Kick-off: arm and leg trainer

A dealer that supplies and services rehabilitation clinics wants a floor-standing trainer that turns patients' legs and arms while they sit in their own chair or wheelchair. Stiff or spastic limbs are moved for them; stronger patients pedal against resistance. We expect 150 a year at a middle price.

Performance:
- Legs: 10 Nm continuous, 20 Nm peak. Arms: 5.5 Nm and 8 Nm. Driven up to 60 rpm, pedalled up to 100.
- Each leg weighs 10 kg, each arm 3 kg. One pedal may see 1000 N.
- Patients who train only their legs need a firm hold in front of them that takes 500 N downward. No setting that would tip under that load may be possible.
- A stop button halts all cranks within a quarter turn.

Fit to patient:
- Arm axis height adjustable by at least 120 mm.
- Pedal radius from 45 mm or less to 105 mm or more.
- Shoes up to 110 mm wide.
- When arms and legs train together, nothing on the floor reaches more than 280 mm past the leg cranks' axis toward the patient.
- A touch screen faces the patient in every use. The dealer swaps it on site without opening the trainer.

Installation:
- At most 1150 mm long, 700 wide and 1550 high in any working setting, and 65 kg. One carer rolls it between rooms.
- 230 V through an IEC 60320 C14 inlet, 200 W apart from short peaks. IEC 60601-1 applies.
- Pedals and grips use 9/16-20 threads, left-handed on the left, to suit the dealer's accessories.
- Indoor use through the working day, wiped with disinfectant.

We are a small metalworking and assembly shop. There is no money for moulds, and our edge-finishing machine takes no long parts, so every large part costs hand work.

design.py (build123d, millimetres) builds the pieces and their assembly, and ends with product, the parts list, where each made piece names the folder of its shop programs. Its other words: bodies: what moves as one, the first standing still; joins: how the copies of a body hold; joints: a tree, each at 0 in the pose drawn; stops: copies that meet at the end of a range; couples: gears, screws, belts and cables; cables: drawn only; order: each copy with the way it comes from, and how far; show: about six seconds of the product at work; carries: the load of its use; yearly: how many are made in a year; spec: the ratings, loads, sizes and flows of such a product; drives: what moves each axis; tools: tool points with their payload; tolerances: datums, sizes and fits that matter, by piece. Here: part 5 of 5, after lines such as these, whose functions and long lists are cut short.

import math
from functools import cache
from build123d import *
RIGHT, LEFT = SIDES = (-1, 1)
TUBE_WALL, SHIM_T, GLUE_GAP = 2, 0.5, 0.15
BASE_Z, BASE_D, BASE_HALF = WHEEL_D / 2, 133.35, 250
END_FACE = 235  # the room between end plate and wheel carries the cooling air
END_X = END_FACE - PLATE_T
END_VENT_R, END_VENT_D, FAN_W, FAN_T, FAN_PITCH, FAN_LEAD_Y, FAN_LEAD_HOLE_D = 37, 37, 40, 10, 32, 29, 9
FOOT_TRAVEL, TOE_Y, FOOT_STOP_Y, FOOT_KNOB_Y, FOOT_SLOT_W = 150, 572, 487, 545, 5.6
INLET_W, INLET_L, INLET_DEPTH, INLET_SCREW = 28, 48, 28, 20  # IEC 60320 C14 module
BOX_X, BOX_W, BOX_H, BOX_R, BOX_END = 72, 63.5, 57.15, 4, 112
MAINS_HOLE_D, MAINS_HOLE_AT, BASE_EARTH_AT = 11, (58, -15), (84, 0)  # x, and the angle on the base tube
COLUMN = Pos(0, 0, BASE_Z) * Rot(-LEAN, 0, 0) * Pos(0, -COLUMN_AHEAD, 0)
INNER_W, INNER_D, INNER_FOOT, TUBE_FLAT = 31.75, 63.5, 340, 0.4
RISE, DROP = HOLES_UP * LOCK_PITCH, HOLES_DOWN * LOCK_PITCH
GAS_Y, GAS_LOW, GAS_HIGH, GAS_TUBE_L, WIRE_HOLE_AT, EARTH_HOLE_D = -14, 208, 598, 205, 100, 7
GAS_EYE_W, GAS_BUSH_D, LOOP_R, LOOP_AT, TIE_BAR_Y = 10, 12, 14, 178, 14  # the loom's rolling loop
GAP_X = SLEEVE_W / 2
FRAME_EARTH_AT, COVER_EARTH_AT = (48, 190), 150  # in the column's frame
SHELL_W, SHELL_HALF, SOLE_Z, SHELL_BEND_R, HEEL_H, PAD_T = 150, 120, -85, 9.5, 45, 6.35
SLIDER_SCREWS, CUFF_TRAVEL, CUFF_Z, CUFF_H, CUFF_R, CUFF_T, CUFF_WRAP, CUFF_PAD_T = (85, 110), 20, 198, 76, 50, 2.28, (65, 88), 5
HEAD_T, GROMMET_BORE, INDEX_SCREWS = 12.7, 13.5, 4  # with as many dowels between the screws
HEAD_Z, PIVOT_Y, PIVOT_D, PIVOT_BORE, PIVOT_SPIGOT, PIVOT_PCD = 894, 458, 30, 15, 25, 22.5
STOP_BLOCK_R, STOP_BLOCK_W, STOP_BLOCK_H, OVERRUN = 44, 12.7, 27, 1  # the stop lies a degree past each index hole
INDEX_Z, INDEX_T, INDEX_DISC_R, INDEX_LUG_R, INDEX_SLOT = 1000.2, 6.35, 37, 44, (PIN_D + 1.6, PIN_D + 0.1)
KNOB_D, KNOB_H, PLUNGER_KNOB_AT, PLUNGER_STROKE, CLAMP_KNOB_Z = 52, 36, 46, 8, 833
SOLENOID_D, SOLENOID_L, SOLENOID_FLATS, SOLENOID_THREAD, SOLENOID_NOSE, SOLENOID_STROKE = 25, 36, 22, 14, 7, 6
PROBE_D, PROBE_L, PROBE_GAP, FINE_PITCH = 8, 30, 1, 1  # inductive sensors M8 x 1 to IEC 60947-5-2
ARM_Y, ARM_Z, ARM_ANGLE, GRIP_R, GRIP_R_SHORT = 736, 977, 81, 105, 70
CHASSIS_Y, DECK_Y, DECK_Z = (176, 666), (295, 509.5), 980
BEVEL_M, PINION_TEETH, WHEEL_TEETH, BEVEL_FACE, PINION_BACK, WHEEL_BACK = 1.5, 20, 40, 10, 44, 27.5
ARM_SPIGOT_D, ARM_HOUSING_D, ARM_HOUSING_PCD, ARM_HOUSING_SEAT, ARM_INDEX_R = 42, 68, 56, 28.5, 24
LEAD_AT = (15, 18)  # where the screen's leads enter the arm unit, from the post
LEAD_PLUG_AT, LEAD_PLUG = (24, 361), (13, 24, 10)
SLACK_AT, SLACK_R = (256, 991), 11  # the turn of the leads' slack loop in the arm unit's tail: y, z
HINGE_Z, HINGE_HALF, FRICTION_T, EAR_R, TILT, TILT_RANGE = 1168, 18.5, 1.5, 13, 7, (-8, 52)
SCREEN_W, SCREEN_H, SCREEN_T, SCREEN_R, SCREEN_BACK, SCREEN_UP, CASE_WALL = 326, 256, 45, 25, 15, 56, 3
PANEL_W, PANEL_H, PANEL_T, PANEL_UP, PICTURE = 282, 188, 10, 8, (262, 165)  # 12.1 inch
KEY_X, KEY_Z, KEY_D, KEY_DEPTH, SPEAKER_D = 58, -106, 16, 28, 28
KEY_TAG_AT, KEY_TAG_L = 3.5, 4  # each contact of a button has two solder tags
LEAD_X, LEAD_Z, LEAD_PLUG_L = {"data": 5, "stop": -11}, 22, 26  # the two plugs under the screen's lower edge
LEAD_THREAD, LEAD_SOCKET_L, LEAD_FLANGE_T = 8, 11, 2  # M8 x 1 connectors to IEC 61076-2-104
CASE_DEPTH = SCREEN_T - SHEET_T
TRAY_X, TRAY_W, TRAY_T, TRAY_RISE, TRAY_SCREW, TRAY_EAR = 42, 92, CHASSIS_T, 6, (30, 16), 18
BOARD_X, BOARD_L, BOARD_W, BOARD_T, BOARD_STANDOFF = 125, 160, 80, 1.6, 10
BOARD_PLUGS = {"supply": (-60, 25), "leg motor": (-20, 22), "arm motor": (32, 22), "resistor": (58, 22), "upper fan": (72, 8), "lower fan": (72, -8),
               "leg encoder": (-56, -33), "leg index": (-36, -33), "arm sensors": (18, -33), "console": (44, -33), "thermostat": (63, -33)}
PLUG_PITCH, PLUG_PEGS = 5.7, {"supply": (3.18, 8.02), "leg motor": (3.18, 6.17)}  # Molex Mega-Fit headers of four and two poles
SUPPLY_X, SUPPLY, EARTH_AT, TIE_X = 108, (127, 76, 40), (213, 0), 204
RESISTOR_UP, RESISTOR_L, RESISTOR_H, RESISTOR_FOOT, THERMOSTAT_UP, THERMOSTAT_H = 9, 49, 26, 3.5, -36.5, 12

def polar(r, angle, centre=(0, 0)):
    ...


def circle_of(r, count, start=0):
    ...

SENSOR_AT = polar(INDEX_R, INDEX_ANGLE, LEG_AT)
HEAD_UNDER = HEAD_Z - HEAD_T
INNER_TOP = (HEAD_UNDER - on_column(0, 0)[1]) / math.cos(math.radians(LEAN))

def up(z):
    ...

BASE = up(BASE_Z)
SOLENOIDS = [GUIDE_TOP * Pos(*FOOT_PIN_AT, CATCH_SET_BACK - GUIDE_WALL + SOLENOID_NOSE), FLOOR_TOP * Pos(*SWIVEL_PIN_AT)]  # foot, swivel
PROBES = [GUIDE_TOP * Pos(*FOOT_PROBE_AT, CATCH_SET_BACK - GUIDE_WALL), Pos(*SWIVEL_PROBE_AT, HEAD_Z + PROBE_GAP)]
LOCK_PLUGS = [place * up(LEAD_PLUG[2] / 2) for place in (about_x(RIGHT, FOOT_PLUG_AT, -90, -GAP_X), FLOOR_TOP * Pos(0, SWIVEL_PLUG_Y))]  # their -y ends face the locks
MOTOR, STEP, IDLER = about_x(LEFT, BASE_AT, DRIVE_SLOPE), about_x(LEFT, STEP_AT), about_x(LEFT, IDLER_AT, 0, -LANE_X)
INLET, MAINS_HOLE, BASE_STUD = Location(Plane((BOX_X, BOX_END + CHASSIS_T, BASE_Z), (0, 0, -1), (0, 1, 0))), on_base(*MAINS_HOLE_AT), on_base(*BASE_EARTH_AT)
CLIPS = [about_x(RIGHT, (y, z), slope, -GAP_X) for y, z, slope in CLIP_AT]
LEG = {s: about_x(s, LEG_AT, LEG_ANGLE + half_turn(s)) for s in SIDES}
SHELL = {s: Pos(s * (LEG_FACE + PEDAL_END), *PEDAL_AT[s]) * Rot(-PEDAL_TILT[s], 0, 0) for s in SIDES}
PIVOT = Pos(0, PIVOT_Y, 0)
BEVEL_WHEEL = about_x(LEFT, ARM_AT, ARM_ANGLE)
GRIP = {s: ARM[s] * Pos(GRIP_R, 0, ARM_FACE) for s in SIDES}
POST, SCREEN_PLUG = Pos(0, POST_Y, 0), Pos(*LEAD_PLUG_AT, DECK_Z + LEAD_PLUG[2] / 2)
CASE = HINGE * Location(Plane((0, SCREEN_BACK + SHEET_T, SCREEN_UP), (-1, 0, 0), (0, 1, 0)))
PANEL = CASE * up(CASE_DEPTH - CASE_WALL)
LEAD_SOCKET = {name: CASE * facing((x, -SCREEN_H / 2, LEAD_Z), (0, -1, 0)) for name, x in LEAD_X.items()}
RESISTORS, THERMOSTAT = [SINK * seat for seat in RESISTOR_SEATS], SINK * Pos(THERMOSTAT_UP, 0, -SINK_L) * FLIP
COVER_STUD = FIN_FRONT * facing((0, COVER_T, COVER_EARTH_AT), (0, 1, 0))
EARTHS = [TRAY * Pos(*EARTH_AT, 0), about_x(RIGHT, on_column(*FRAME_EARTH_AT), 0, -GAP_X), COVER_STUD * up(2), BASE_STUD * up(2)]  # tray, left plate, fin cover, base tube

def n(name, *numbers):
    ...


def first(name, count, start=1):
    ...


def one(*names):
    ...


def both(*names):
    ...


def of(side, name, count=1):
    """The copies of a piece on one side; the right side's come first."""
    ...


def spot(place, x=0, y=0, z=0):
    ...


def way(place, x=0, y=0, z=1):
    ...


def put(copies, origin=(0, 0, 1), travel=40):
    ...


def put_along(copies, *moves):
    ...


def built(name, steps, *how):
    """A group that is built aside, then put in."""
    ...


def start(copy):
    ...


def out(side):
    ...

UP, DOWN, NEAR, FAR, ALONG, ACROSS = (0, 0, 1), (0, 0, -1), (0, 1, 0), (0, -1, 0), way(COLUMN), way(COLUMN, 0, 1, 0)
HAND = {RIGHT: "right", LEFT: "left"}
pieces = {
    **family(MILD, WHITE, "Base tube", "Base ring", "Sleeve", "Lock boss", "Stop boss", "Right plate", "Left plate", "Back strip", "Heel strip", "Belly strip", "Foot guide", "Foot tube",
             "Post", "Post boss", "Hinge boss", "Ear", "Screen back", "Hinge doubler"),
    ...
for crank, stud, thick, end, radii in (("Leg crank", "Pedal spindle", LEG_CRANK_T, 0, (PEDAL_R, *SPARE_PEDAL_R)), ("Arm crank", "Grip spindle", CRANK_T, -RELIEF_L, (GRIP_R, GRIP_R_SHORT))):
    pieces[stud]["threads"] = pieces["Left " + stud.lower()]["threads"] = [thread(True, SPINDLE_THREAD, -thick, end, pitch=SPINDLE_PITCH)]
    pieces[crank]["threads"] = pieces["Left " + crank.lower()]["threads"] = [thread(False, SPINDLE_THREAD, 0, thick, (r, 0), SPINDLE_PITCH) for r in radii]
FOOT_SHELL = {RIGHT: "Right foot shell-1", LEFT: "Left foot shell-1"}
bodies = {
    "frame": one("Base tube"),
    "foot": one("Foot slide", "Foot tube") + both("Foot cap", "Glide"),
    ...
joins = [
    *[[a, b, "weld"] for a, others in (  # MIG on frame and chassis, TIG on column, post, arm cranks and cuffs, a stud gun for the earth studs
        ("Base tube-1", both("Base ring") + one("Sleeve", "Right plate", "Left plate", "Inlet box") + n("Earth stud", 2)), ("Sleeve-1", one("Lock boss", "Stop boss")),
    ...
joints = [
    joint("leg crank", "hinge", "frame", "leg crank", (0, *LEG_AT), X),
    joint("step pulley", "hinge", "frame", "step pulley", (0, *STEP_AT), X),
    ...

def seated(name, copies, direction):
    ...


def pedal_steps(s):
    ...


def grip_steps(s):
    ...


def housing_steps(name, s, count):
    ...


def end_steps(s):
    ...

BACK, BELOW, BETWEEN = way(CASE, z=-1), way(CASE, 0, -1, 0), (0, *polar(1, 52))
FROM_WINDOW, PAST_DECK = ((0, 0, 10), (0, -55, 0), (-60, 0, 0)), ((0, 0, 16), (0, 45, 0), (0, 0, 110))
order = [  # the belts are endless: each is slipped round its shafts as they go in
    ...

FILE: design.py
    *built("column", [start("Head plate-1"), put(one("Pivot")), put(one("Inner column"), DOWN), put(one("Top liner"), way(COLUMN, z=-1), 400), put(one("Foot liner"), way(COLUMN, z=-1)),
                      put(one("Gas spring tube", "Gas spring rod"), way(COLUMN, z=-1), 290), put(one("Upper gas pin"), out(LEFT)), *[put(of(s, "Loom saddle"), out(s)) for s in SIDES]], ALONG, 580),
    put(one("Lower gas pin"), out(LEFT), 60), put_along(one("Stop screw"), [25 * v for v in ACROSS], (0, 300, 0)),
    put_along(first("Cable clip", len(CLIPS)), (-8, 0, 0), [450 * v for v in BETWEEN]),
    put(one("Hall switch"), BETWEEN, 300), put(n("Sensor screw", 1, 2), out(RIGHT), 70),
    *built("leg motor", [{"put": one("Leg motor", "Leg rotor")}, put(one("Motor pulley"), out(LEFT)), put(one("Pulley set screw"), way(MOTOR, 1, 0, 0))], out(RIGHT), 300),
    put(first("Motor washer", 4), out(LEFT), 290), put(first("Motor screw", 4), out(LEFT), 290),
    *built("step pulley", [start("Step pulley-1"), put(one("Step axle"), out(LEFT)), *seated("Pulley", [1], out(RIGHT)), *seated("Pulley", [2], out(LEFT))], BETWEEN, 520),
    put(one("Step bush"), out(RIGHT)), *[put(of(s, "Step screw"), out(s)) for s in SIDES], {"put": one("Motor belt"), "in_place": "wound"},
    *built("fin cover", [start("Fin cover-1"), *[put([copy], way(COVER_STUD), 300) for copy in ("Earth stud-1", "Earth terminal-3", "Earth nut-1")]], ([150 * v for v in ALONG], (0, -720, 0))),
    *[put(of(s, "Fin screw", 3), out(s)) for s in SIDES], put(one("Foot knob"), out(LEFT)),
    put(one("Mains inlet"), NEAR), put(both("Inlet screw"), NEAR), put(one("Height clamp", "Height knob"), ACROSS, 60),
    *built("idler", [start("Idler roller-1"), *seated("Pulley", [3], out(RIGHT)), *seated("Pulley", [4], out(LEFT)), put(one("Idler axle"), out(RIGHT)), put(one("Idler clip"), way(IDLER, -1, 0, 0))], BETWEEN, 350),
    put(one("Idler washer"), out(RIGHT)), put(one("Idler screw"), out(RIGHT)),
    *built("crank pulley", [start("Pulley hub-1"), put(one("Crank pulley"), out(RIGHT)), put(first("Hub screw", 4), out(RIGHT)), put(one("Leg magnet"), out(LEFT))], (0, *polar(1, 38)), 380),
    {"put": one("Crank belt"), "in_place": "wound"},
    *built("leg shaft", [start("Leg shaft-1"), put(one("Leg key"), way(LEG[LEFT], 1, 0, 0))], out(LEFT), 110), put(one("Hub set screw"), way(LEG[LEFT], 1, 0, 0), 60),
    *[step for s in SIDES for step in housing_steps("Leg", s, 4)],
    *[step for s in SIDES for step in (put(of(s, "Rim"), out(s), 80), put(of(s, "Rim screw", 3), out(s)))],
    *built("right end", [*end_steps(RIGHT), put(both("Sink spacer"), out(LEFT)), *built("brake", [
        start("Heat sink-1"), *[put(copies, (0, s, 0), 60) for s in SIDES for copies in (of(s, "Brake resistor"), of(s, "Resistor screw", 2))], put(one("Thermostat"), out(LEFT))], out(LEFT), 40),
        put(both("Sink screw"), out(RIGHT))], out(RIGHT), 110),
    *built("electronics", [*end_steps(LEFT), put(both("Fan grommet", "Fan"), out(LEFT), 60), put(first("Fan screw", 8), out(LEFT), 60), *built("tray", [
        start("Tray-1"), put(both("Tray nut"), out(RIGHT), 10), put(n("Tray nut", 3) + first("Board standoff", 6), DOWN), put(one("Power supply"), DOWN), put(first("Supply screw", 4)),
        put(one("Earth terminal")), put(one("Earth screw")), put(one("Drive board")), put(first("Board screw", 6))], out(RIGHT), 40), put(both("Tray screw"), out(LEFT))], out(LEFT), 240),
    *[step for s in SIDES for step in (put(of(s, "End screw", 4), out(s), 50), *built(HAND[s] + " wheel", [start(*of(s, "Wheel")), put(of(s, "Tyre"), out(s))], out(s), 60),
                                       put(of(s, "Wheel washer"), out(s)), put(of(s, "Wheel screw"), out(s)), *built(HAND[s] + " cap", [start(*of(s, "Hub cap")), put(of(s, "Cap ring"), out(-s))], out(s), 40))],
    *pedal_steps(RIGHT), *pedal_steps(LEFT),
    *built("arm drive", [
        start("Chassis floor-1"), put(one("Swivel housing"), UP, 30), put(one("Deck"), UP, 60), put(one("Right cheek"), out(RIGHT)), put(one("Motor plate"), out(LEFT)), put(one("Left cheek"), out(LEFT)),
        put(one("Bar socket"), out(LEFT), 100), put(both("Bar boss")), put(one("Stop block", "Plunger riser")), put(both("Bracket dowel")),
        *[put_along(of(s, "Cheek nut", 3), (-10 * s, 0, 0), (0, 90, 0)) for s in SIDES],
        *[put_along(of(s, "Shell standoff", 2), (-20 * s, 0, 0), (0, 0, 100)) for s in SIDES], put(n("Swivel bush", 1), DOWN), put(n("Swivel bush", 2)),
        put(n("Hall switch", 2), NEAR), put(n("Sensor screw", 3, 4), out(RIGHT), 90),
        put_along(n("Lock solenoid", 2) + n("Lock pin", 2), *PAST_DECK), put(one("Swivel sensor"), UP, 120), put(n("Sensor nut", 2), UP, 120), put(n("Lead plug", 3), UP, 120),
        put_along(one("Arm gearmotor", "Gearmotor output"), (0, -4, 0), (0, 0, 90)), put(first("Gearmotor screw", 4), NEAR, 110),
        put(one("Pinion key"), UP, 50), put(one("Bevel pinion"), NEAR, 110), put(one("Gear set screw"), UP, 50),
        *built("bevel wheel", [start("Bevel wheel-1"), put(one("Arm magnet"), out(LEFT))], NEAR, 90),
        *built("arm shaft", [start("Arm shaft-1"), put(one("Arm key"), way(BEVEL_WHEEL, 1, 0, 0))], out(LEFT), 150), put(n("Gear set screw", 2), way(BEVEL_WHEEL, 1, 0, 0), 50),
        *[step for s in SIDES for step in housing_steps("Arm", s, 3)]], UP, 130),
    put(one("Index disc")), put(one("Cable grommet")), put(first("Index screw", INDEX_SCREWS)), put(first("Index dowel", INDEX_SCREWS)),
    put(one("Plunger bracket"), UP, 50), put(both("Bracket screw"), UP, 50), put(one("Clamp knob"), DOWN, 30), put(one("Lead plug")),
    put(one("Right nose"), out(RIGHT), 100), put(one("Left nose"), out(LEFT), 100), *[put(of(s, "Nose screw", 3), out(s)) for s in SIDES],
    put(one("Arm shell"), FAR, 580), *[put(of(s, "Cover screw", 2), out(s)) for s in SIDES], put(one("Plunger body", "Plunger knob"), UP, 70),  # the screen's leads are passed up through the post's opening before the shell is home
    *built("tail cap", [start("Tail cap-1"), put(one("Tail insert"), DOWN)], FAR, 50), put(one("Tail screw"), DOWN),
    *built("right bar", [start("Handlebar half-1"), put(n("Bar plug", 1), out(LEFT)), put(n("Bar collar", 1), out(LEFT), 70), put(one("Bar joiner"), out(LEFT), 50)], out(RIGHT), 90),
    *built("left bar", [start("Handlebar half-2"), put(n("Bar plug", 2), out(RIGHT)), put(n("Bar collar", 2), out(RIGHT), 70)], out(LEFT), 90), put(both("Bar bolt"), DOWN, 80), put(both("Joiner screw"), NEAR),
    *grip_steps(RIGHT), *grip_steps(LEFT),
    *built("spigot", [start("Post spigot-1"), put(one("Post pin"), NEAR), *[put([copy]) for copy in first("Post ring", 3)]], UP, 70), put(both("Spigot screw"), DOWN, 110), put(one("Post collar"), UP, 70),
    *built("screen", [
        start("Screen back-1"), put(one("Hinge doubler"), way(CASE)), put(both("Ear"), BACK),
        *built("post", [start("Post-1"), put(one("Hinge boss")), put(one("Post boss"), FAR)], FAR, 60), put(both("Friction washer"), FAR),
        *[put(of(s, "Tilt pin"), out(s)) for s in SIDES], put(one("Hinge bolt"), out(RIGHT), 80), *[put([copy], out(LEFT)) for copy in both("Disc spring")], put(one("Hinge nut"), out(LEFT)),
        *built("case", [start("Screen case-1"), put(first("Case insert", 12), BACK, 50), put(one("Speaker"), BACK, 60), put(both("Screen socket"), BELOW, 20), put(both("Socket nut"), way(CASE, 0, 1, 0), 15),
                        put(one("Touch panel"), BACK, 60), put(first("Panel screw", 4), BACK, 50), put(one("Computer"), BACK, 50),
                        put(first("Computer screw", 4), BACK, 50), put(one("Stop button", "Start button"), way(CASE)), put(both("Button nut"), BACK, 60)], way(CASE), 40),
        put(first("Case screw", 8), BACK)], UP, 80),
    put(one("Post set screw"), FAR), put(both("Screen plug"), BELOW, 12), put(one("Mains plug"), NEAR),
]


def run(body, place, *points):
    """Stations of a cable on one body, given in the coordinates of place."""
    return [(body, (place * Pos(*p)).position) for p in points]


def lead(d, colour, *runs):
    stations = [station for part in runs for station in part]
    steps = [(b[1] - a[1]).normalized() for a, b in zip(stations, stations[1:])]
    return {"d": d, "finish": colour + " rubber", "through": [[body, [round(v, 1) for v in at], [round(v, 3) for v in (a + b).normalized()]]
                                                             for (body, at), a, b in zip(stations, steps[:1] + steps, steps + steps[-1:])]}


def on_wall(x, angle):
    return x, *polar(BASE_D / 2 - TUBE_WALL - 4, angle)


def doubled_back(lane, angle):
    """A lead of the tray runs outward in its lane, turns, and is tied to the tube's wall on its way back. So it unrolls as the tray is drawn, and each plug comes out into the open."""
    a, b = Vector(TIE_X, *lane), Vector(on_wall(TIE_X, angle))
    turn = [(a + b) / 2 + (a - b) * u / 2 + Vector(min((a - b).length / 2, 19) * v, 0, 0) for u, v in circle_of(1, 8)[:5]]
    return run("frame", BASE, *turn, on_wall(TIE_X - 15, angle), on_wall(90, angle))


def from_plug(name, lane, angle, pin=0):
    """Up from a plug of the drive board, and back along the base tube's wall."""
    u, v = BOARD_PLUGS[name]
    x = BOARD_X + u + pin
    return run("frame", BASE, (x, v, BOARD_TOP + 3), (x, v, lane[1] - 15), (x + 4, (2 * v + lane[0]) / 3, lane[1] - 4.5), (x + 15, *lane)) + doubled_back(lane, angle)


def loom(x, u, v, lift=0):
    """Up the sleeve's front, over a saddle at x, down into a hanging loop and up to the inner column, then through the pivot; (u, v) is its place in the bundle, and lift lays it on other leads.
    It is tied only at the saddle and the foot liner, so the loop rolls: its centre goes from 127 to 204 over the column's travel."""
    over, under = ([(k * x, *polar(r, 180 + turn * step, at)) for step, k in enumerate((0.85, 1, 1, 1, 0.85))]
                   for at, r, turn in (((GAS_Y, GAS_LOW), LOOP_R + lift, -45), ((GAS_Y + 2 * LOOP_R, LOOP_AT), LOOP_R - lift, 45)))
    front, back, tied = GAS_Y - LOOP_R - lift, GAS_Y + 3 * LOOP_R - lift, TIE_BAR_Y + 7 + v
    return (run("frame", COLUMN, (26, 2 + v, 45 - u), (8 + u, 1 + v, 50 - u), (u, v, 66), (0.6 * x, v - 10, 92), (0.85 * x, front + 3, 122), (0.85 * x, front, 150), (0.85 * x, front, GAS_LOW - 10),
                *over, *under, (0.85 * x, back, LOOP_AT + 10))
            + run("column", COLUMN, (u, tied, INNER_FOOT - 12), (u, tied, INNER_FOOT), (u, tied - 3, 400), (u, tied - 3, 800), (u, 10 + v, INNER_TOP - 45))
            + run("column", PIVOT, (u, v, HEAD_UNDER), (u, v, HEAD_Z + 40)) + run("arm unit", PIVOT, (u, v, INDEX_Z - 15), (u, v, INDEX_Z + 8)))


def through_sleeve(x):
    """From the fin, through the sleeve's back and down into the base tube."""
    return run("frame", COLUMN, (x, 45, WIRE_HOLE_AT - 1), (x, 33, WIRE_HOLE_AT - 2), (x, 17, WIRE_HOLE_AT - 7), (x, 8.5, 78), (x, 8.5, 62), (x + 9, 10, 44 + x))


def into_plug(k, end, x=0):
    """The last two stations of a lead to the foot's plug (0) or the swivel's (1): from its lock (end -1) or from the loom (1)."""
    return run(("frame", "arm unit")[k], LOCK_PLUGS[k], *[(x, end * (LEAD_PLUG[1] / 2 + y), 0) for y in (6, 0)])


def past_motor(side):
    """Down between the arm motor and a cheek, along the chassis floor and round into the swivel's plug."""
    turn = [(side * (15 + x), LEAD_PLUG[1] / 2 + 7 + y, 0) for x, y in circle_of(12, 8)[:4]]
    return run("arm unit", WORLD, (side * 27, 526, 950), (side * 27, 545, 922), (side * 27, 580, 909)) + run("arm unit", LOCK_PLUGS[1], *turn) + into_plug(1, 1, side * 3)


def turned_out(toward):
    """Up out of a solenoid's or a sensor's end, and over toward +y or -y."""
    return [(0, toward * y, z) for y, z in ((0, 0), (0.4, 3), (3.5, 9), (12, 12.5))]


def from_inlet(k):
    """Live, neutral or earth: from behind the inlet, through the box's grommet and along the base tube's wall under the tray."""
    (x, angle), (u, v) = MAINS_HOLE_AT, polar(1.7, 180 + 120 * k)
    angle += v
    return (run("frame", INLET, (8, BOX_X - x + (6, -6, 0)[k], -INLET_DEPTH))
            + run("frame", BASE, *[(x + u + along, *polar(r, angle)) for along, r in ((0, 73), (0, 65), (4, 57), (13, 55))]))


def to_screen(k, name):
    """The screen's two leads, data and stop circuit: an open loop behind the post rolls out through the collar when the screen is turned and tilted. Each plugs in under the screen's lower edge."""
    x, lane = (u + 1.7 * k for u in (LEAD_AT[0], LEAD_PLUG_AT[0]))
    top = SLACK_AT[1] + SLACK_R
    turn = [(lane - step, *polar(SLACK_R, 270 - 45 * step, SLACK_AT)) for step in range(5)]
    rise = [(x + 2 - step, *polar(SLACK_R, 270 + 45 * step, (LEAD_AT[1] - SLACK_R, top + SLACK_R))) for step in range(3)]
    return (run("arm unit", SCREEN_PLUG, (2 * k, -LEAD_PLUG[1] / 2, 0))
            + run("arm unit", WORLD, (lane, DECK_Y[0], DECK_Z + LEAD_PLUG[2] / 2), *turn)
            + run("arm unit", POST, (x + 4, -45, top), (x + 3, -10, top), *rise, (x, LEAD_AT[1], 1029))
            + run("post", WORLD, (14 + 1.8 * k, 341, 1040), (11 + 1.8 * k, 355, 1045), (5 + 3.5 * k, 366, 1054))
            + run("screen", LEAD_SOCKET[name], *[(0, 0, LEAD_FLANGE_T + LEAD_PLUG_L + z) for z in (6, 0)]))


def tag(side, contact, end):
    """The last two stations of a wire to the stop button (side -1) or the start button (1), in the case's coordinates."""
    x, y, z = side * KEY_X + contact * KEY_TAG_AT, KEY_Z + end * KEY_TAG_AT, CASE_DEPTH - KEY_DEPTH - KEY_TAG_L
    return (x, y + end, z - 4), (x, y, z)


def to_sink(angle, *points):
    """On along the base tube's far wall, past the motor, to the heat sink."""
    return run("frame", BASE, on_wall(-100, angle), *points)


WORLD, COMPUTER = Location(), PANEL * up(-PANEL_T - 7.6)
BOARD_TOP = TRAY_RISE + BOARD_STANDOFF - TRAY_T + BOARD_T
SUPPLY_OUT, SUPPLY_IN = (SUPPLY_X + s * SUPPLY[0] / 2 for s in SIDES)
PLUG_AT = {name: (BOARD_X + u, v) for name, (u, v) in BOARD_PLUGS.items()}
POLES = list(zip(SIDES, ("red", "black")))
MAINS_LANES = (-22, -26, -18)  # live, neutral and earth on the base tube's wall
SOCKET_BACK = LEAD_SOCKET_L - SCREEN_H / 2
# Rails: 230 V, 2.3 A at most from the switched and fused inlet to the power supply, in double-insulated cores that stay in the inlet box and under the earthed tray, where no other lead runs beside them.
# Earth leads go to the base tube and the tray, and from the frame to the fin cover, each on its own screw or stud.
# 24 V, 20.8 A at most from the supply to the drive board (plug J1, two wires and two 23 A contacts a pole; fuse 25 A). Behind a 2 A fuse it feeds both fans (J10, J11, 0.08 A each) and, through the console loom,
# the computer (0.6 A with the display, which it feeds with 12 V). 5 V, 0.5 A from U3.
# At 60 rpm both cranks draw 175 W at rated torque, and 420 W (17.5 A) at their peaks; the board keeps the whole to 200 W, apart from peaks of two seconds.
# The motor rail is the 24 V behind relay K1 (30 A), charged through R3 before K1 closes. The stop circuit is fed through the heat sink's thermostat (J12) and runs from J8, pins 5 to 7,
# through its own lead and socket straight to the stop button, not by the computer: one contact carries K1's coil, the other trips the cut-out, which shorts both motors and so brakes the cranks.
# Leg motor, 7.8 A and 15.5 A peak, cut out at 16 A: bridge Q10 to Q15, plug J2. Arm motor, 4.7 A and 7 A peak, cut out at 8 A: bridge Q20 to Q25, plug J3. Their wires and the supply's are 1.5 mm2.
# Brake resistors, in series, 6 A at 26.4 V, under the supply's 27.6 V trip: chopper Q1, plug J4. Leg encoder: J5. Leg index switch: J6. Arm encoder and index switch: J7. Start button and speaker: computer, which talks RS-485 on J8.
# Interlock, 0.36 A at most: two cores bring the console's 24 V from the plug on the deck to the swivel's plug, and four (24 V, 0 V and both sensors' outputs) run on down the column to the foot's.
# The foot sensor's output feeds the swivel's solenoid and the swivel sensor's the foot's, 0.17 A each, not by the controller. A pin without current is locked.
# Leads end in keyed plugs, no two alike but the fans', whose housings go on after threading; the board's plugs and the ties are left out
cables = [
    lead(7, "black", run("frame", INLET, (0, -48, 14), (0, -62, 14)), run("frame", WORLD, (160, 121, 84), (181, 101, 100), (197, 69, 120), (215, 22, 144), (238, -6, 151), (262, -22, 151), (296, -38, 139),
                                                                        (318, -22, 100), (324, 20, 40), (328, 90, 4), (335, 260, 3.5))),
    *[lead(2.5, colour, from_inlet(k), doubled_back((20, -20 - 7 * k), MAINS_LANES[k])[::-1], run("frame", BASE, (SUPPLY_IN, 20, -20 - 7 * k))) for k, colour in enumerate(("brown", "blue"))],
    lead(2.5, "green and yellow", from_inlet(2), run("frame", BASE, *[on_wall(x, MAINS_LANES[2]) for x in (90, TIE_X - 30, TIE_X - 10)], (210, 58, -6), (215, 51, 10), (215, 34, 15), (213, 16, 9)),
         run("frame", EARTHS[0], (0, 3.6, 0.6))),

    lead(2.5, "green and yellow", run("frame", INLET, (0, 14, -INLET_DEPTH), (0, 13, -INLET_DEPTH - 7), (0, 5, -INLET_DEPTH - 16)), run("frame", BASE, (BASE_EARTH_AT[0] - 3.6, BASE_D / 2 + 2.6, 0))),
    lead(2.5, "green and yellow", run("frame", COLUMN, (GAP_X - 0.6, FRAME_EARTH_AT[0], FRAME_EARTH_AT[1] - 3.6), (12, 48, 170), (-3, 52, 135), (-3, 50, WIRE_HOLE_AT + 10),  # with slack in the fin's nose, to lay the cover aside
                                      (0, 38, WIRE_HOLE_AT + 3), (0, -26, WIRE_HOLE_AT), (0, -38, WIRE_HOLE_AT), (0, -47, WIRE_HOLE_AT + 12), (0, -50.1, COVER_EARTH_AT - 3.6))),
    *[lead(1.3, colour, run("frame", BASE, (END_FACE + 5 + 0.7 * s, side * FAN_W / 2, z), (END_FACE + 7 + 0.7 * s, side * (FAN_LEAD_Y - 2), z + 5), (END_FACE + 5 + 0.7 * s, side * FAN_LEAD_Y, END_VENT_R - 1.5 + 0.7 * s),
                            (END_X, side * FAN_LEAD_Y, END_VENT_R + 0.7 * s), (214, side * 16, 35 + 0.7 * s), (PLUG_AT[name][0] + 2 - s, PLUG_AT[name][1], 29), (PLUG_AT[name][0] - s, PLUG_AT[name][1], BOARD_TOP + 3)))
      for name, side, z in (("upper fan", 1, 22), ("lower fan", -1, -22)) for s, colour in POLES],
    *[lead(3, colour, run("frame", BASE, *[(PLUG_AT["supply"][0] + s * PLUG_PITCH / 2, PLUG_AT["supply"][1] + k * PLUG_PITCH / 2, z) for z in (BOARD_TOP + 3, 32)]),
           run("frame", BASE * Pos(0, 1.6 * k - 3.2 * s, 0), (58 + 2 * s - k, 14, 44), (40, 0, 38), (27, -6, 16), (26, -10, -6), (33, -12, -17), (SUPPLY_OUT, -12, -19))) for s, colour in POLES for k in SIDES],
    lead(2.5, "white", from_plug("resistor", (28, 33), 168, 2.5), to_sink(168, on_wall(-188, 168), on_wall(-200, 168), (-217, -50, 11), (-227, -34, 9), (-226, -21, 9)), run("frame", RESISTORS[0], (RESISTOR_L / 2, 0, -RESISTOR_H / 2))),
    lead(2.5, "white", from_plug("resistor", (31, 37), 164, -2.5), to_sink(164, on_wall(-188, 164), on_wall(-200, 164), (-217, -49, 16), (-226, -30, 15), (-227, 0, 13), (-226, 13, 10)),
         run("frame", RESISTORS[1], (RESISTOR_L / 2, 0, -RESISTOR_H / 2))),
    lead(2.5, "white", *[run("frame", RESISTORS[k], (-RESISTOR_L / 2 - x, 0, z)) for k, x, z in ((0, 0, -RESISTOR_H / 2), (0, 6, -8), (1, 6, -8), (1, 0, -RESISTOR_H / 2))]),
    *[lead(1.5, "grey", run("frame", BASE, (PLUG_AT["thermostat"][0] + 1.25 * k, PLUG_AT["thermostat"][1], BOARD_TOP + 3), (191 + k, -36, 22 - k), (197, -45 + k, 17 - k)), doubled_back((-50 + k, 10 - k), 188 + k),
           to_sink(188 + k, on_wall(-125, 188 + k), (-146 + k, -46, -24), (-146 + k, -20, -36)), run("frame", THERMOSTAT, (3 * k, 4, THERMOSTAT_H + 7), (3 * k, 0, THERMOSTAT_H))) for k in SIDES],
    *[lead(3, colour, from_plug("leg motor", (11 + 1.6 * s, 44), 46 - 1.6 * s, 2.8 * s), run("frame", BASE, on_wall(-70, 46 - 1.6 * s), on_wall(-108, 64 - 2 * s), (-124, 8 + 4 * s, 53), (-128, 4 * s, 41))) for s, colour in POLES],
    lead(4, "grey", from_plug("leg encoder", (-36, 33), 112), run("frame", BASE, on_wall(-100, 112), (-134, -22, 50), (-147, -16, 33), (-149, -10, 19.6))),
    lead(3, "grey", from_plug("leg index", (-28, 39), 96), run("frame", BASE, (45, 8, 52)), through_sleeve(4.5)[::-1], run("frame", COLUMN, (10, 58, WIRE_HOLE_AT + 12)),
         *[run("frame", clip, (-8, 0, 3), (0, 0, 3), (8, 0, 3)) for clip in CLIPS[:2]], run("frame", WORLD, (17, 200, SENSOR_AT[1]), (17.4, SENSOR_AT[0] - 30, SENSOR_AT[1]), (17.4, SENSOR_AT[0] - 12.7, SENSOR_AT[1]))),
    *[lead(3, colour, from_plug("arm motor", (4 + 1.6 * s, 48), 60 - 1.6 * s, 2.8 * s), loom(1.6 * s - 8.3, -3.2, 1.6 * s),
           run("arm unit", PIVOT, (-3 - s, 7, 1023 - s), *[(-2 - 2 * s, y, z) for y, z in ((25, 1031), (50, 1025), (63, 1011), (66, ARM_Z + 22))])) for s, colour in POLES],
    lead(3, "grey", from_plug("arm sensors", (-24, 38), 91), loom(11.1, 1.2, 2.4), run("arm unit", PIVOT, (3, 10, 1019), (8, 28, 1023), (9, 54, 1016), (9, 64, ARM_Z + 20))),
    lead(3, "grey", run("arm unit", WORLD, (12, 526, ARM_Z + 18), (16, 532, 1004), (22, 556, 1011), (24, 680, 1013), (28, 738, 1010), (31.2, 757, 1001), (31.2, ARM_Y + ARM_INDEX_R, ARM_Z + 12.7))),
    lead(4.5, "black", from_plug("console", (-20, 35), 85), loom(7.3, 1.6, -2),
         run("arm unit", WORLD, (8, 451, 1022), (16, 436, 1027), (22, 420, 1024), (25, 404, 1011), (25, 392, 992)), run("arm unit", SCREEN_PLUG, (0, LEAD_PLUG[1] / 2 + 6, 0.5), (0, LEAD_PLUG[1] / 2, 0))),
    lead(3, "yellow", run("arm unit", SCREEN_PLUG, (4.3, LEAD_PLUG[1] / 2, -1), (4.3, LEAD_PLUG[1] / 2 + 10, -1)), run("arm unit", WORLD, (28, 490, 984), (28, 508, 984), (27.5, 521, 974)), past_motor(LEFT)),
    lead(3, "yellow", into_plug(0, 1)[::-1], run("frame", WORLD, (15, 353, 112), (15.5, 344, 128)), run("frame", CLIPS[2], (8, 0, 3), (0, 0, 3), (-8, 0, 3)),  # from here to the sleeve it is tied to the index lead
         run("frame", WORLD, (15, 326, 193), *[(13.5, y, SENSOR_AT[1]) for y in (295, 260, 200)]), *[run("frame", clip, (8, 0, 7.8), (0, 0, 7.8), (-8, 0, 7.8)) for clip in CLIPS[1::-1]],
         run("frame", COLUMN, (5, 57, WIRE_HOLE_AT + 12), (0, 52, WIRE_HOLE_AT), (-2, 36, WIRE_HOLE_AT - 4), (-1, 10, WIRE_HOLE_AT - 4), (-3, -16, WIRE_HOLE_AT - 3), (-3.2, -27, WIRE_HOLE_AT + 7),
             (-3.5, -30, WIRE_HOLE_AT + 25)), loom(-5.6, -1.6, 4.2, lift=2.7)[5:],
         run("arm unit", PIVOT, (-7, 13, 1019), (-17, 33, 1021), (-25, 54, 1010), (-27, 63, 985)), past_motor(RIGHT)),
    lead(2.5, "yellow", run("frame", SOLENOIDS[0] * up(SOLENOID_L), *turned_out(-1), (11, -50, 12)), into_plug(0, -1, 3)),
    lead(3, "yellow", run("frame", PROBES[0] * up(PROBE_L), (0, 0, 0), (0, 0, 6), (4, -7, 22), (7, -30, 30), (9, -80, 31)), into_plug(0, -1, -3)),
    lead(2.5, "yellow", run("arm unit", SOLENOIDS[1] * up(SOLENOID_L), *turned_out(1), (0, 22, 7), (0, 48, -24)), into_plug(1, -1, 3)),
    lead(3, "yellow", run("arm unit", PROBES[1] * up(PROBE_L), *turned_out(1), (1, 22, 6), (4, 33, -12)), into_plug(1, -1, -3)),
    *[lead(3.2, "black", to_screen(k, name)) for k, name in zip(SIDES, LEAD_X)],
    lead(3.2, "black", run("screen", CASE, (LEAD_X["data"], SOCKET_BACK, LEAD_Z), (LEAD_X["data"], SOCKET_BACK + 10, LEAD_Z), (12, -75, 17), (17, -40, 16)), run("screen", COMPUTER, (18, -18, -0.5))),
    *[lead(1.5, colour, run("screen", CASE, (LEAD_X["stop"] + 2 * k, SOCKET_BACK, LEAD_Z), (LEAD_X["stop"] + 2 * k - 2, SOCKET_BACK + 9 + 2 * k, LEAD_Z - 1), (-30, y, 11), (x, y, 5), *tag(-1, *which)))
      for k, colour, x, y, which in ((-1, "red", -47, KEY_Z - 6, (1, -1)), (0, "orange", -47, KEY_Z + 6, (1, 1)), (1, "violet", -55, KEY_Z + 11, (-1, 1)))],  # the stop's feed and its two returns
    lead(1.5, "red", run("screen", CASE, *tag(-1, 1, -1)[::-1], *tag(-1, -1, -1))),  # the feed's link to the second contact
    lead(3, "grey", run("screen", COMPUTER, (-30, PANEL_UP, -0.5), (-42, PANEL_UP, -6), (-58, PANEL_UP, -4), (-64, PANEL_UP, 7.6))),
    *[lead(1.5, colour, run("screen", COMPUTER, (2 * k - 8, -18, -0.5), (2 * k - 8, -34, -5), (2 * k - 8, -80, 0), (4 * k - 4, KEY_Z + 8, 11.6))) for k, colour in zip(SIDES, ("red", "black"))],
    *[lead(1.5, "grey", run("screen", COMPUTER, (30 + 2 * k, -18, -0.5), (34 + 2 * k, -36, -10)), run("screen", CASE, (KEY_X - 7 + 3 * k, KEY_Z + 24, 6), (KEY_X - 4 + 3 * k, KEY_Z + 4 + 7 * k, 4), *tag(1, 0, k))) for k in SIDES],
]

product = {
    "name": "Arm and leg rehabilitation trainer",
    "yearly": 150,
    "pieces": pieces,
    "bodies": bodies,
    "joins": joins,
    "joints": joints,
    "stops": [
        *[{"joint": "foot", "at": at, "between": one("Foot slide", "Foot stop screw")} for at in (0, FOOT_TRAVEL)],
        *[{"joint": "height", "at": at, "between": one("Inner column", "Stop screw")} for at in (-DROP, RISE)],
        *[{"joint": "swivel", "at": at, "between": one("Stop block", "Index disc")} for at in (-OVERRUN, 180 + OVERRUN)],
        *[{"joint": "post", "at": at, "between": one("Post", "Post pin")} for at in (0, 180)],
        *[{"joint": "screen tilt", "at": at, "between": one("Ear", "Tilt pin")} for at in TILT_RANGE],
        *[{"joint": HAND[s] + " cuff", "at": at, "between": [knob, *of(s, "Stalk")]} for s in SIDES for at, knob in zip((-CUFF_TRAVEL, CUFF_TRAVEL), of(s, "Thumb screw", 2))],
    ],
    "couples": [
        {"follows": "step pulley", "drive": "leg crank", "between": one("Step pulley", "Crank pulley"), "belt": "Crank belt-1"},
        {"follows": "leg rotor", "drive": "step pulley", "between": one("Motor pulley", "Step pulley"), "belt": "Motor belt-1"},
        {"follows": "idler", "drive": "leg crank", "between": one("Idler roller", "Crank pulley"), "belt": "Crank belt-1", "crossed": True},
        {"follows": "pinion", "drive": "arm crank", "ratio": WHEEL_TEETH / PINION_TEETH, "between": one("Bevel pinion", "Bevel wheel")},
    ],
    "drives": [  # 0.48 Nm x 24.9 (at the belts' cords) x 0.85 and 0.29 Nm x 25 x 0.8; the peaks are the board's current limits
        {"joint": "leg crank", "by": one("Leg motor", "Leg rotor"), "rated": 10, "peak": 20, "speed": 600, "brake": False},
        {"joint": "arm crank", "by": one("Arm gearmotor", "Gearmotor output"), "rated": 5.5, "peak": 8, "speed": 600, "brake": False},
    ],
    "tools": [  # a limp leg in each shell and a limp arm on each grip; the two sides balance each other
        *[{"on": FOOT_SHELL[s], "at": spot(SHELL[s], s * SHELL_W / 2, 0, 0), "payload_kg": 10} for s in SIDES],
        *[{"on": of(s, "Rubber grip")[0], "at": spot(GRIP[s], z=90), "payload_kg": 3} for s in SIDES],
    ],
    "tolerances": {"together": [["Pivot", "Index disc"], ["Plunger riser", "Plunger bracket"]]},  # each pair is screwed together to drill and ream its dowel holes, marked, and kept as a pair
    "cables": cables,
    "order": order,
    "carries": [{"on": both("Handlebar half"), "newtons": 500}],
    "show": [
        {"move": {"leg crank": 720, "right pedal": -720, "left pedal": -720, "arm crank": 720, "right grip": -720, "left grip": -720}, "seconds": 4, "steady": True},
        {"move": {"foot knob": 360, "height clamp": 360, "height pin": PLUNGER_STROKE, "swivel pin": PLUNGER_STROKE, "clamp knob": 720}, "seconds": 0.4},
        {"move": {"foot": FOOT_TRAVEL}, "seconds": 0.6},
        {"move": {"swivel lock": SOLENOID_STROKE}, "seconds": 0.1},
        {"move": {"swivel": 7, "foot lock": SOLENOID_STROKE}, "seconds": 0.2},
        {"move": {"height": RISE, "swivel": 180, "post": 180, "screen tilt": 20}, "seconds": 2},
        {"move": {"foot knob": 0, "height clamp": 0, "height pin": 0, "swivel pin": 0, "clamp knob": 0}, "seconds": 0.4},
    ],
    "spec": {"grams": 48000, "volts": 230, "watts": 200,
             "loads": [{"on": FOOT_SHELL[RIGHT], "newtons": 1000, "way": way(SHELL[RIGHT], z=-1), "at": spot(SHELL[RIGHT], -SHELL_W / 2, 0, SOLE_Z)},
                       {"joint": "leg crank", "newton_metres": 20}, {"joint": "arm crank", "newton_metres": 8}]},
}
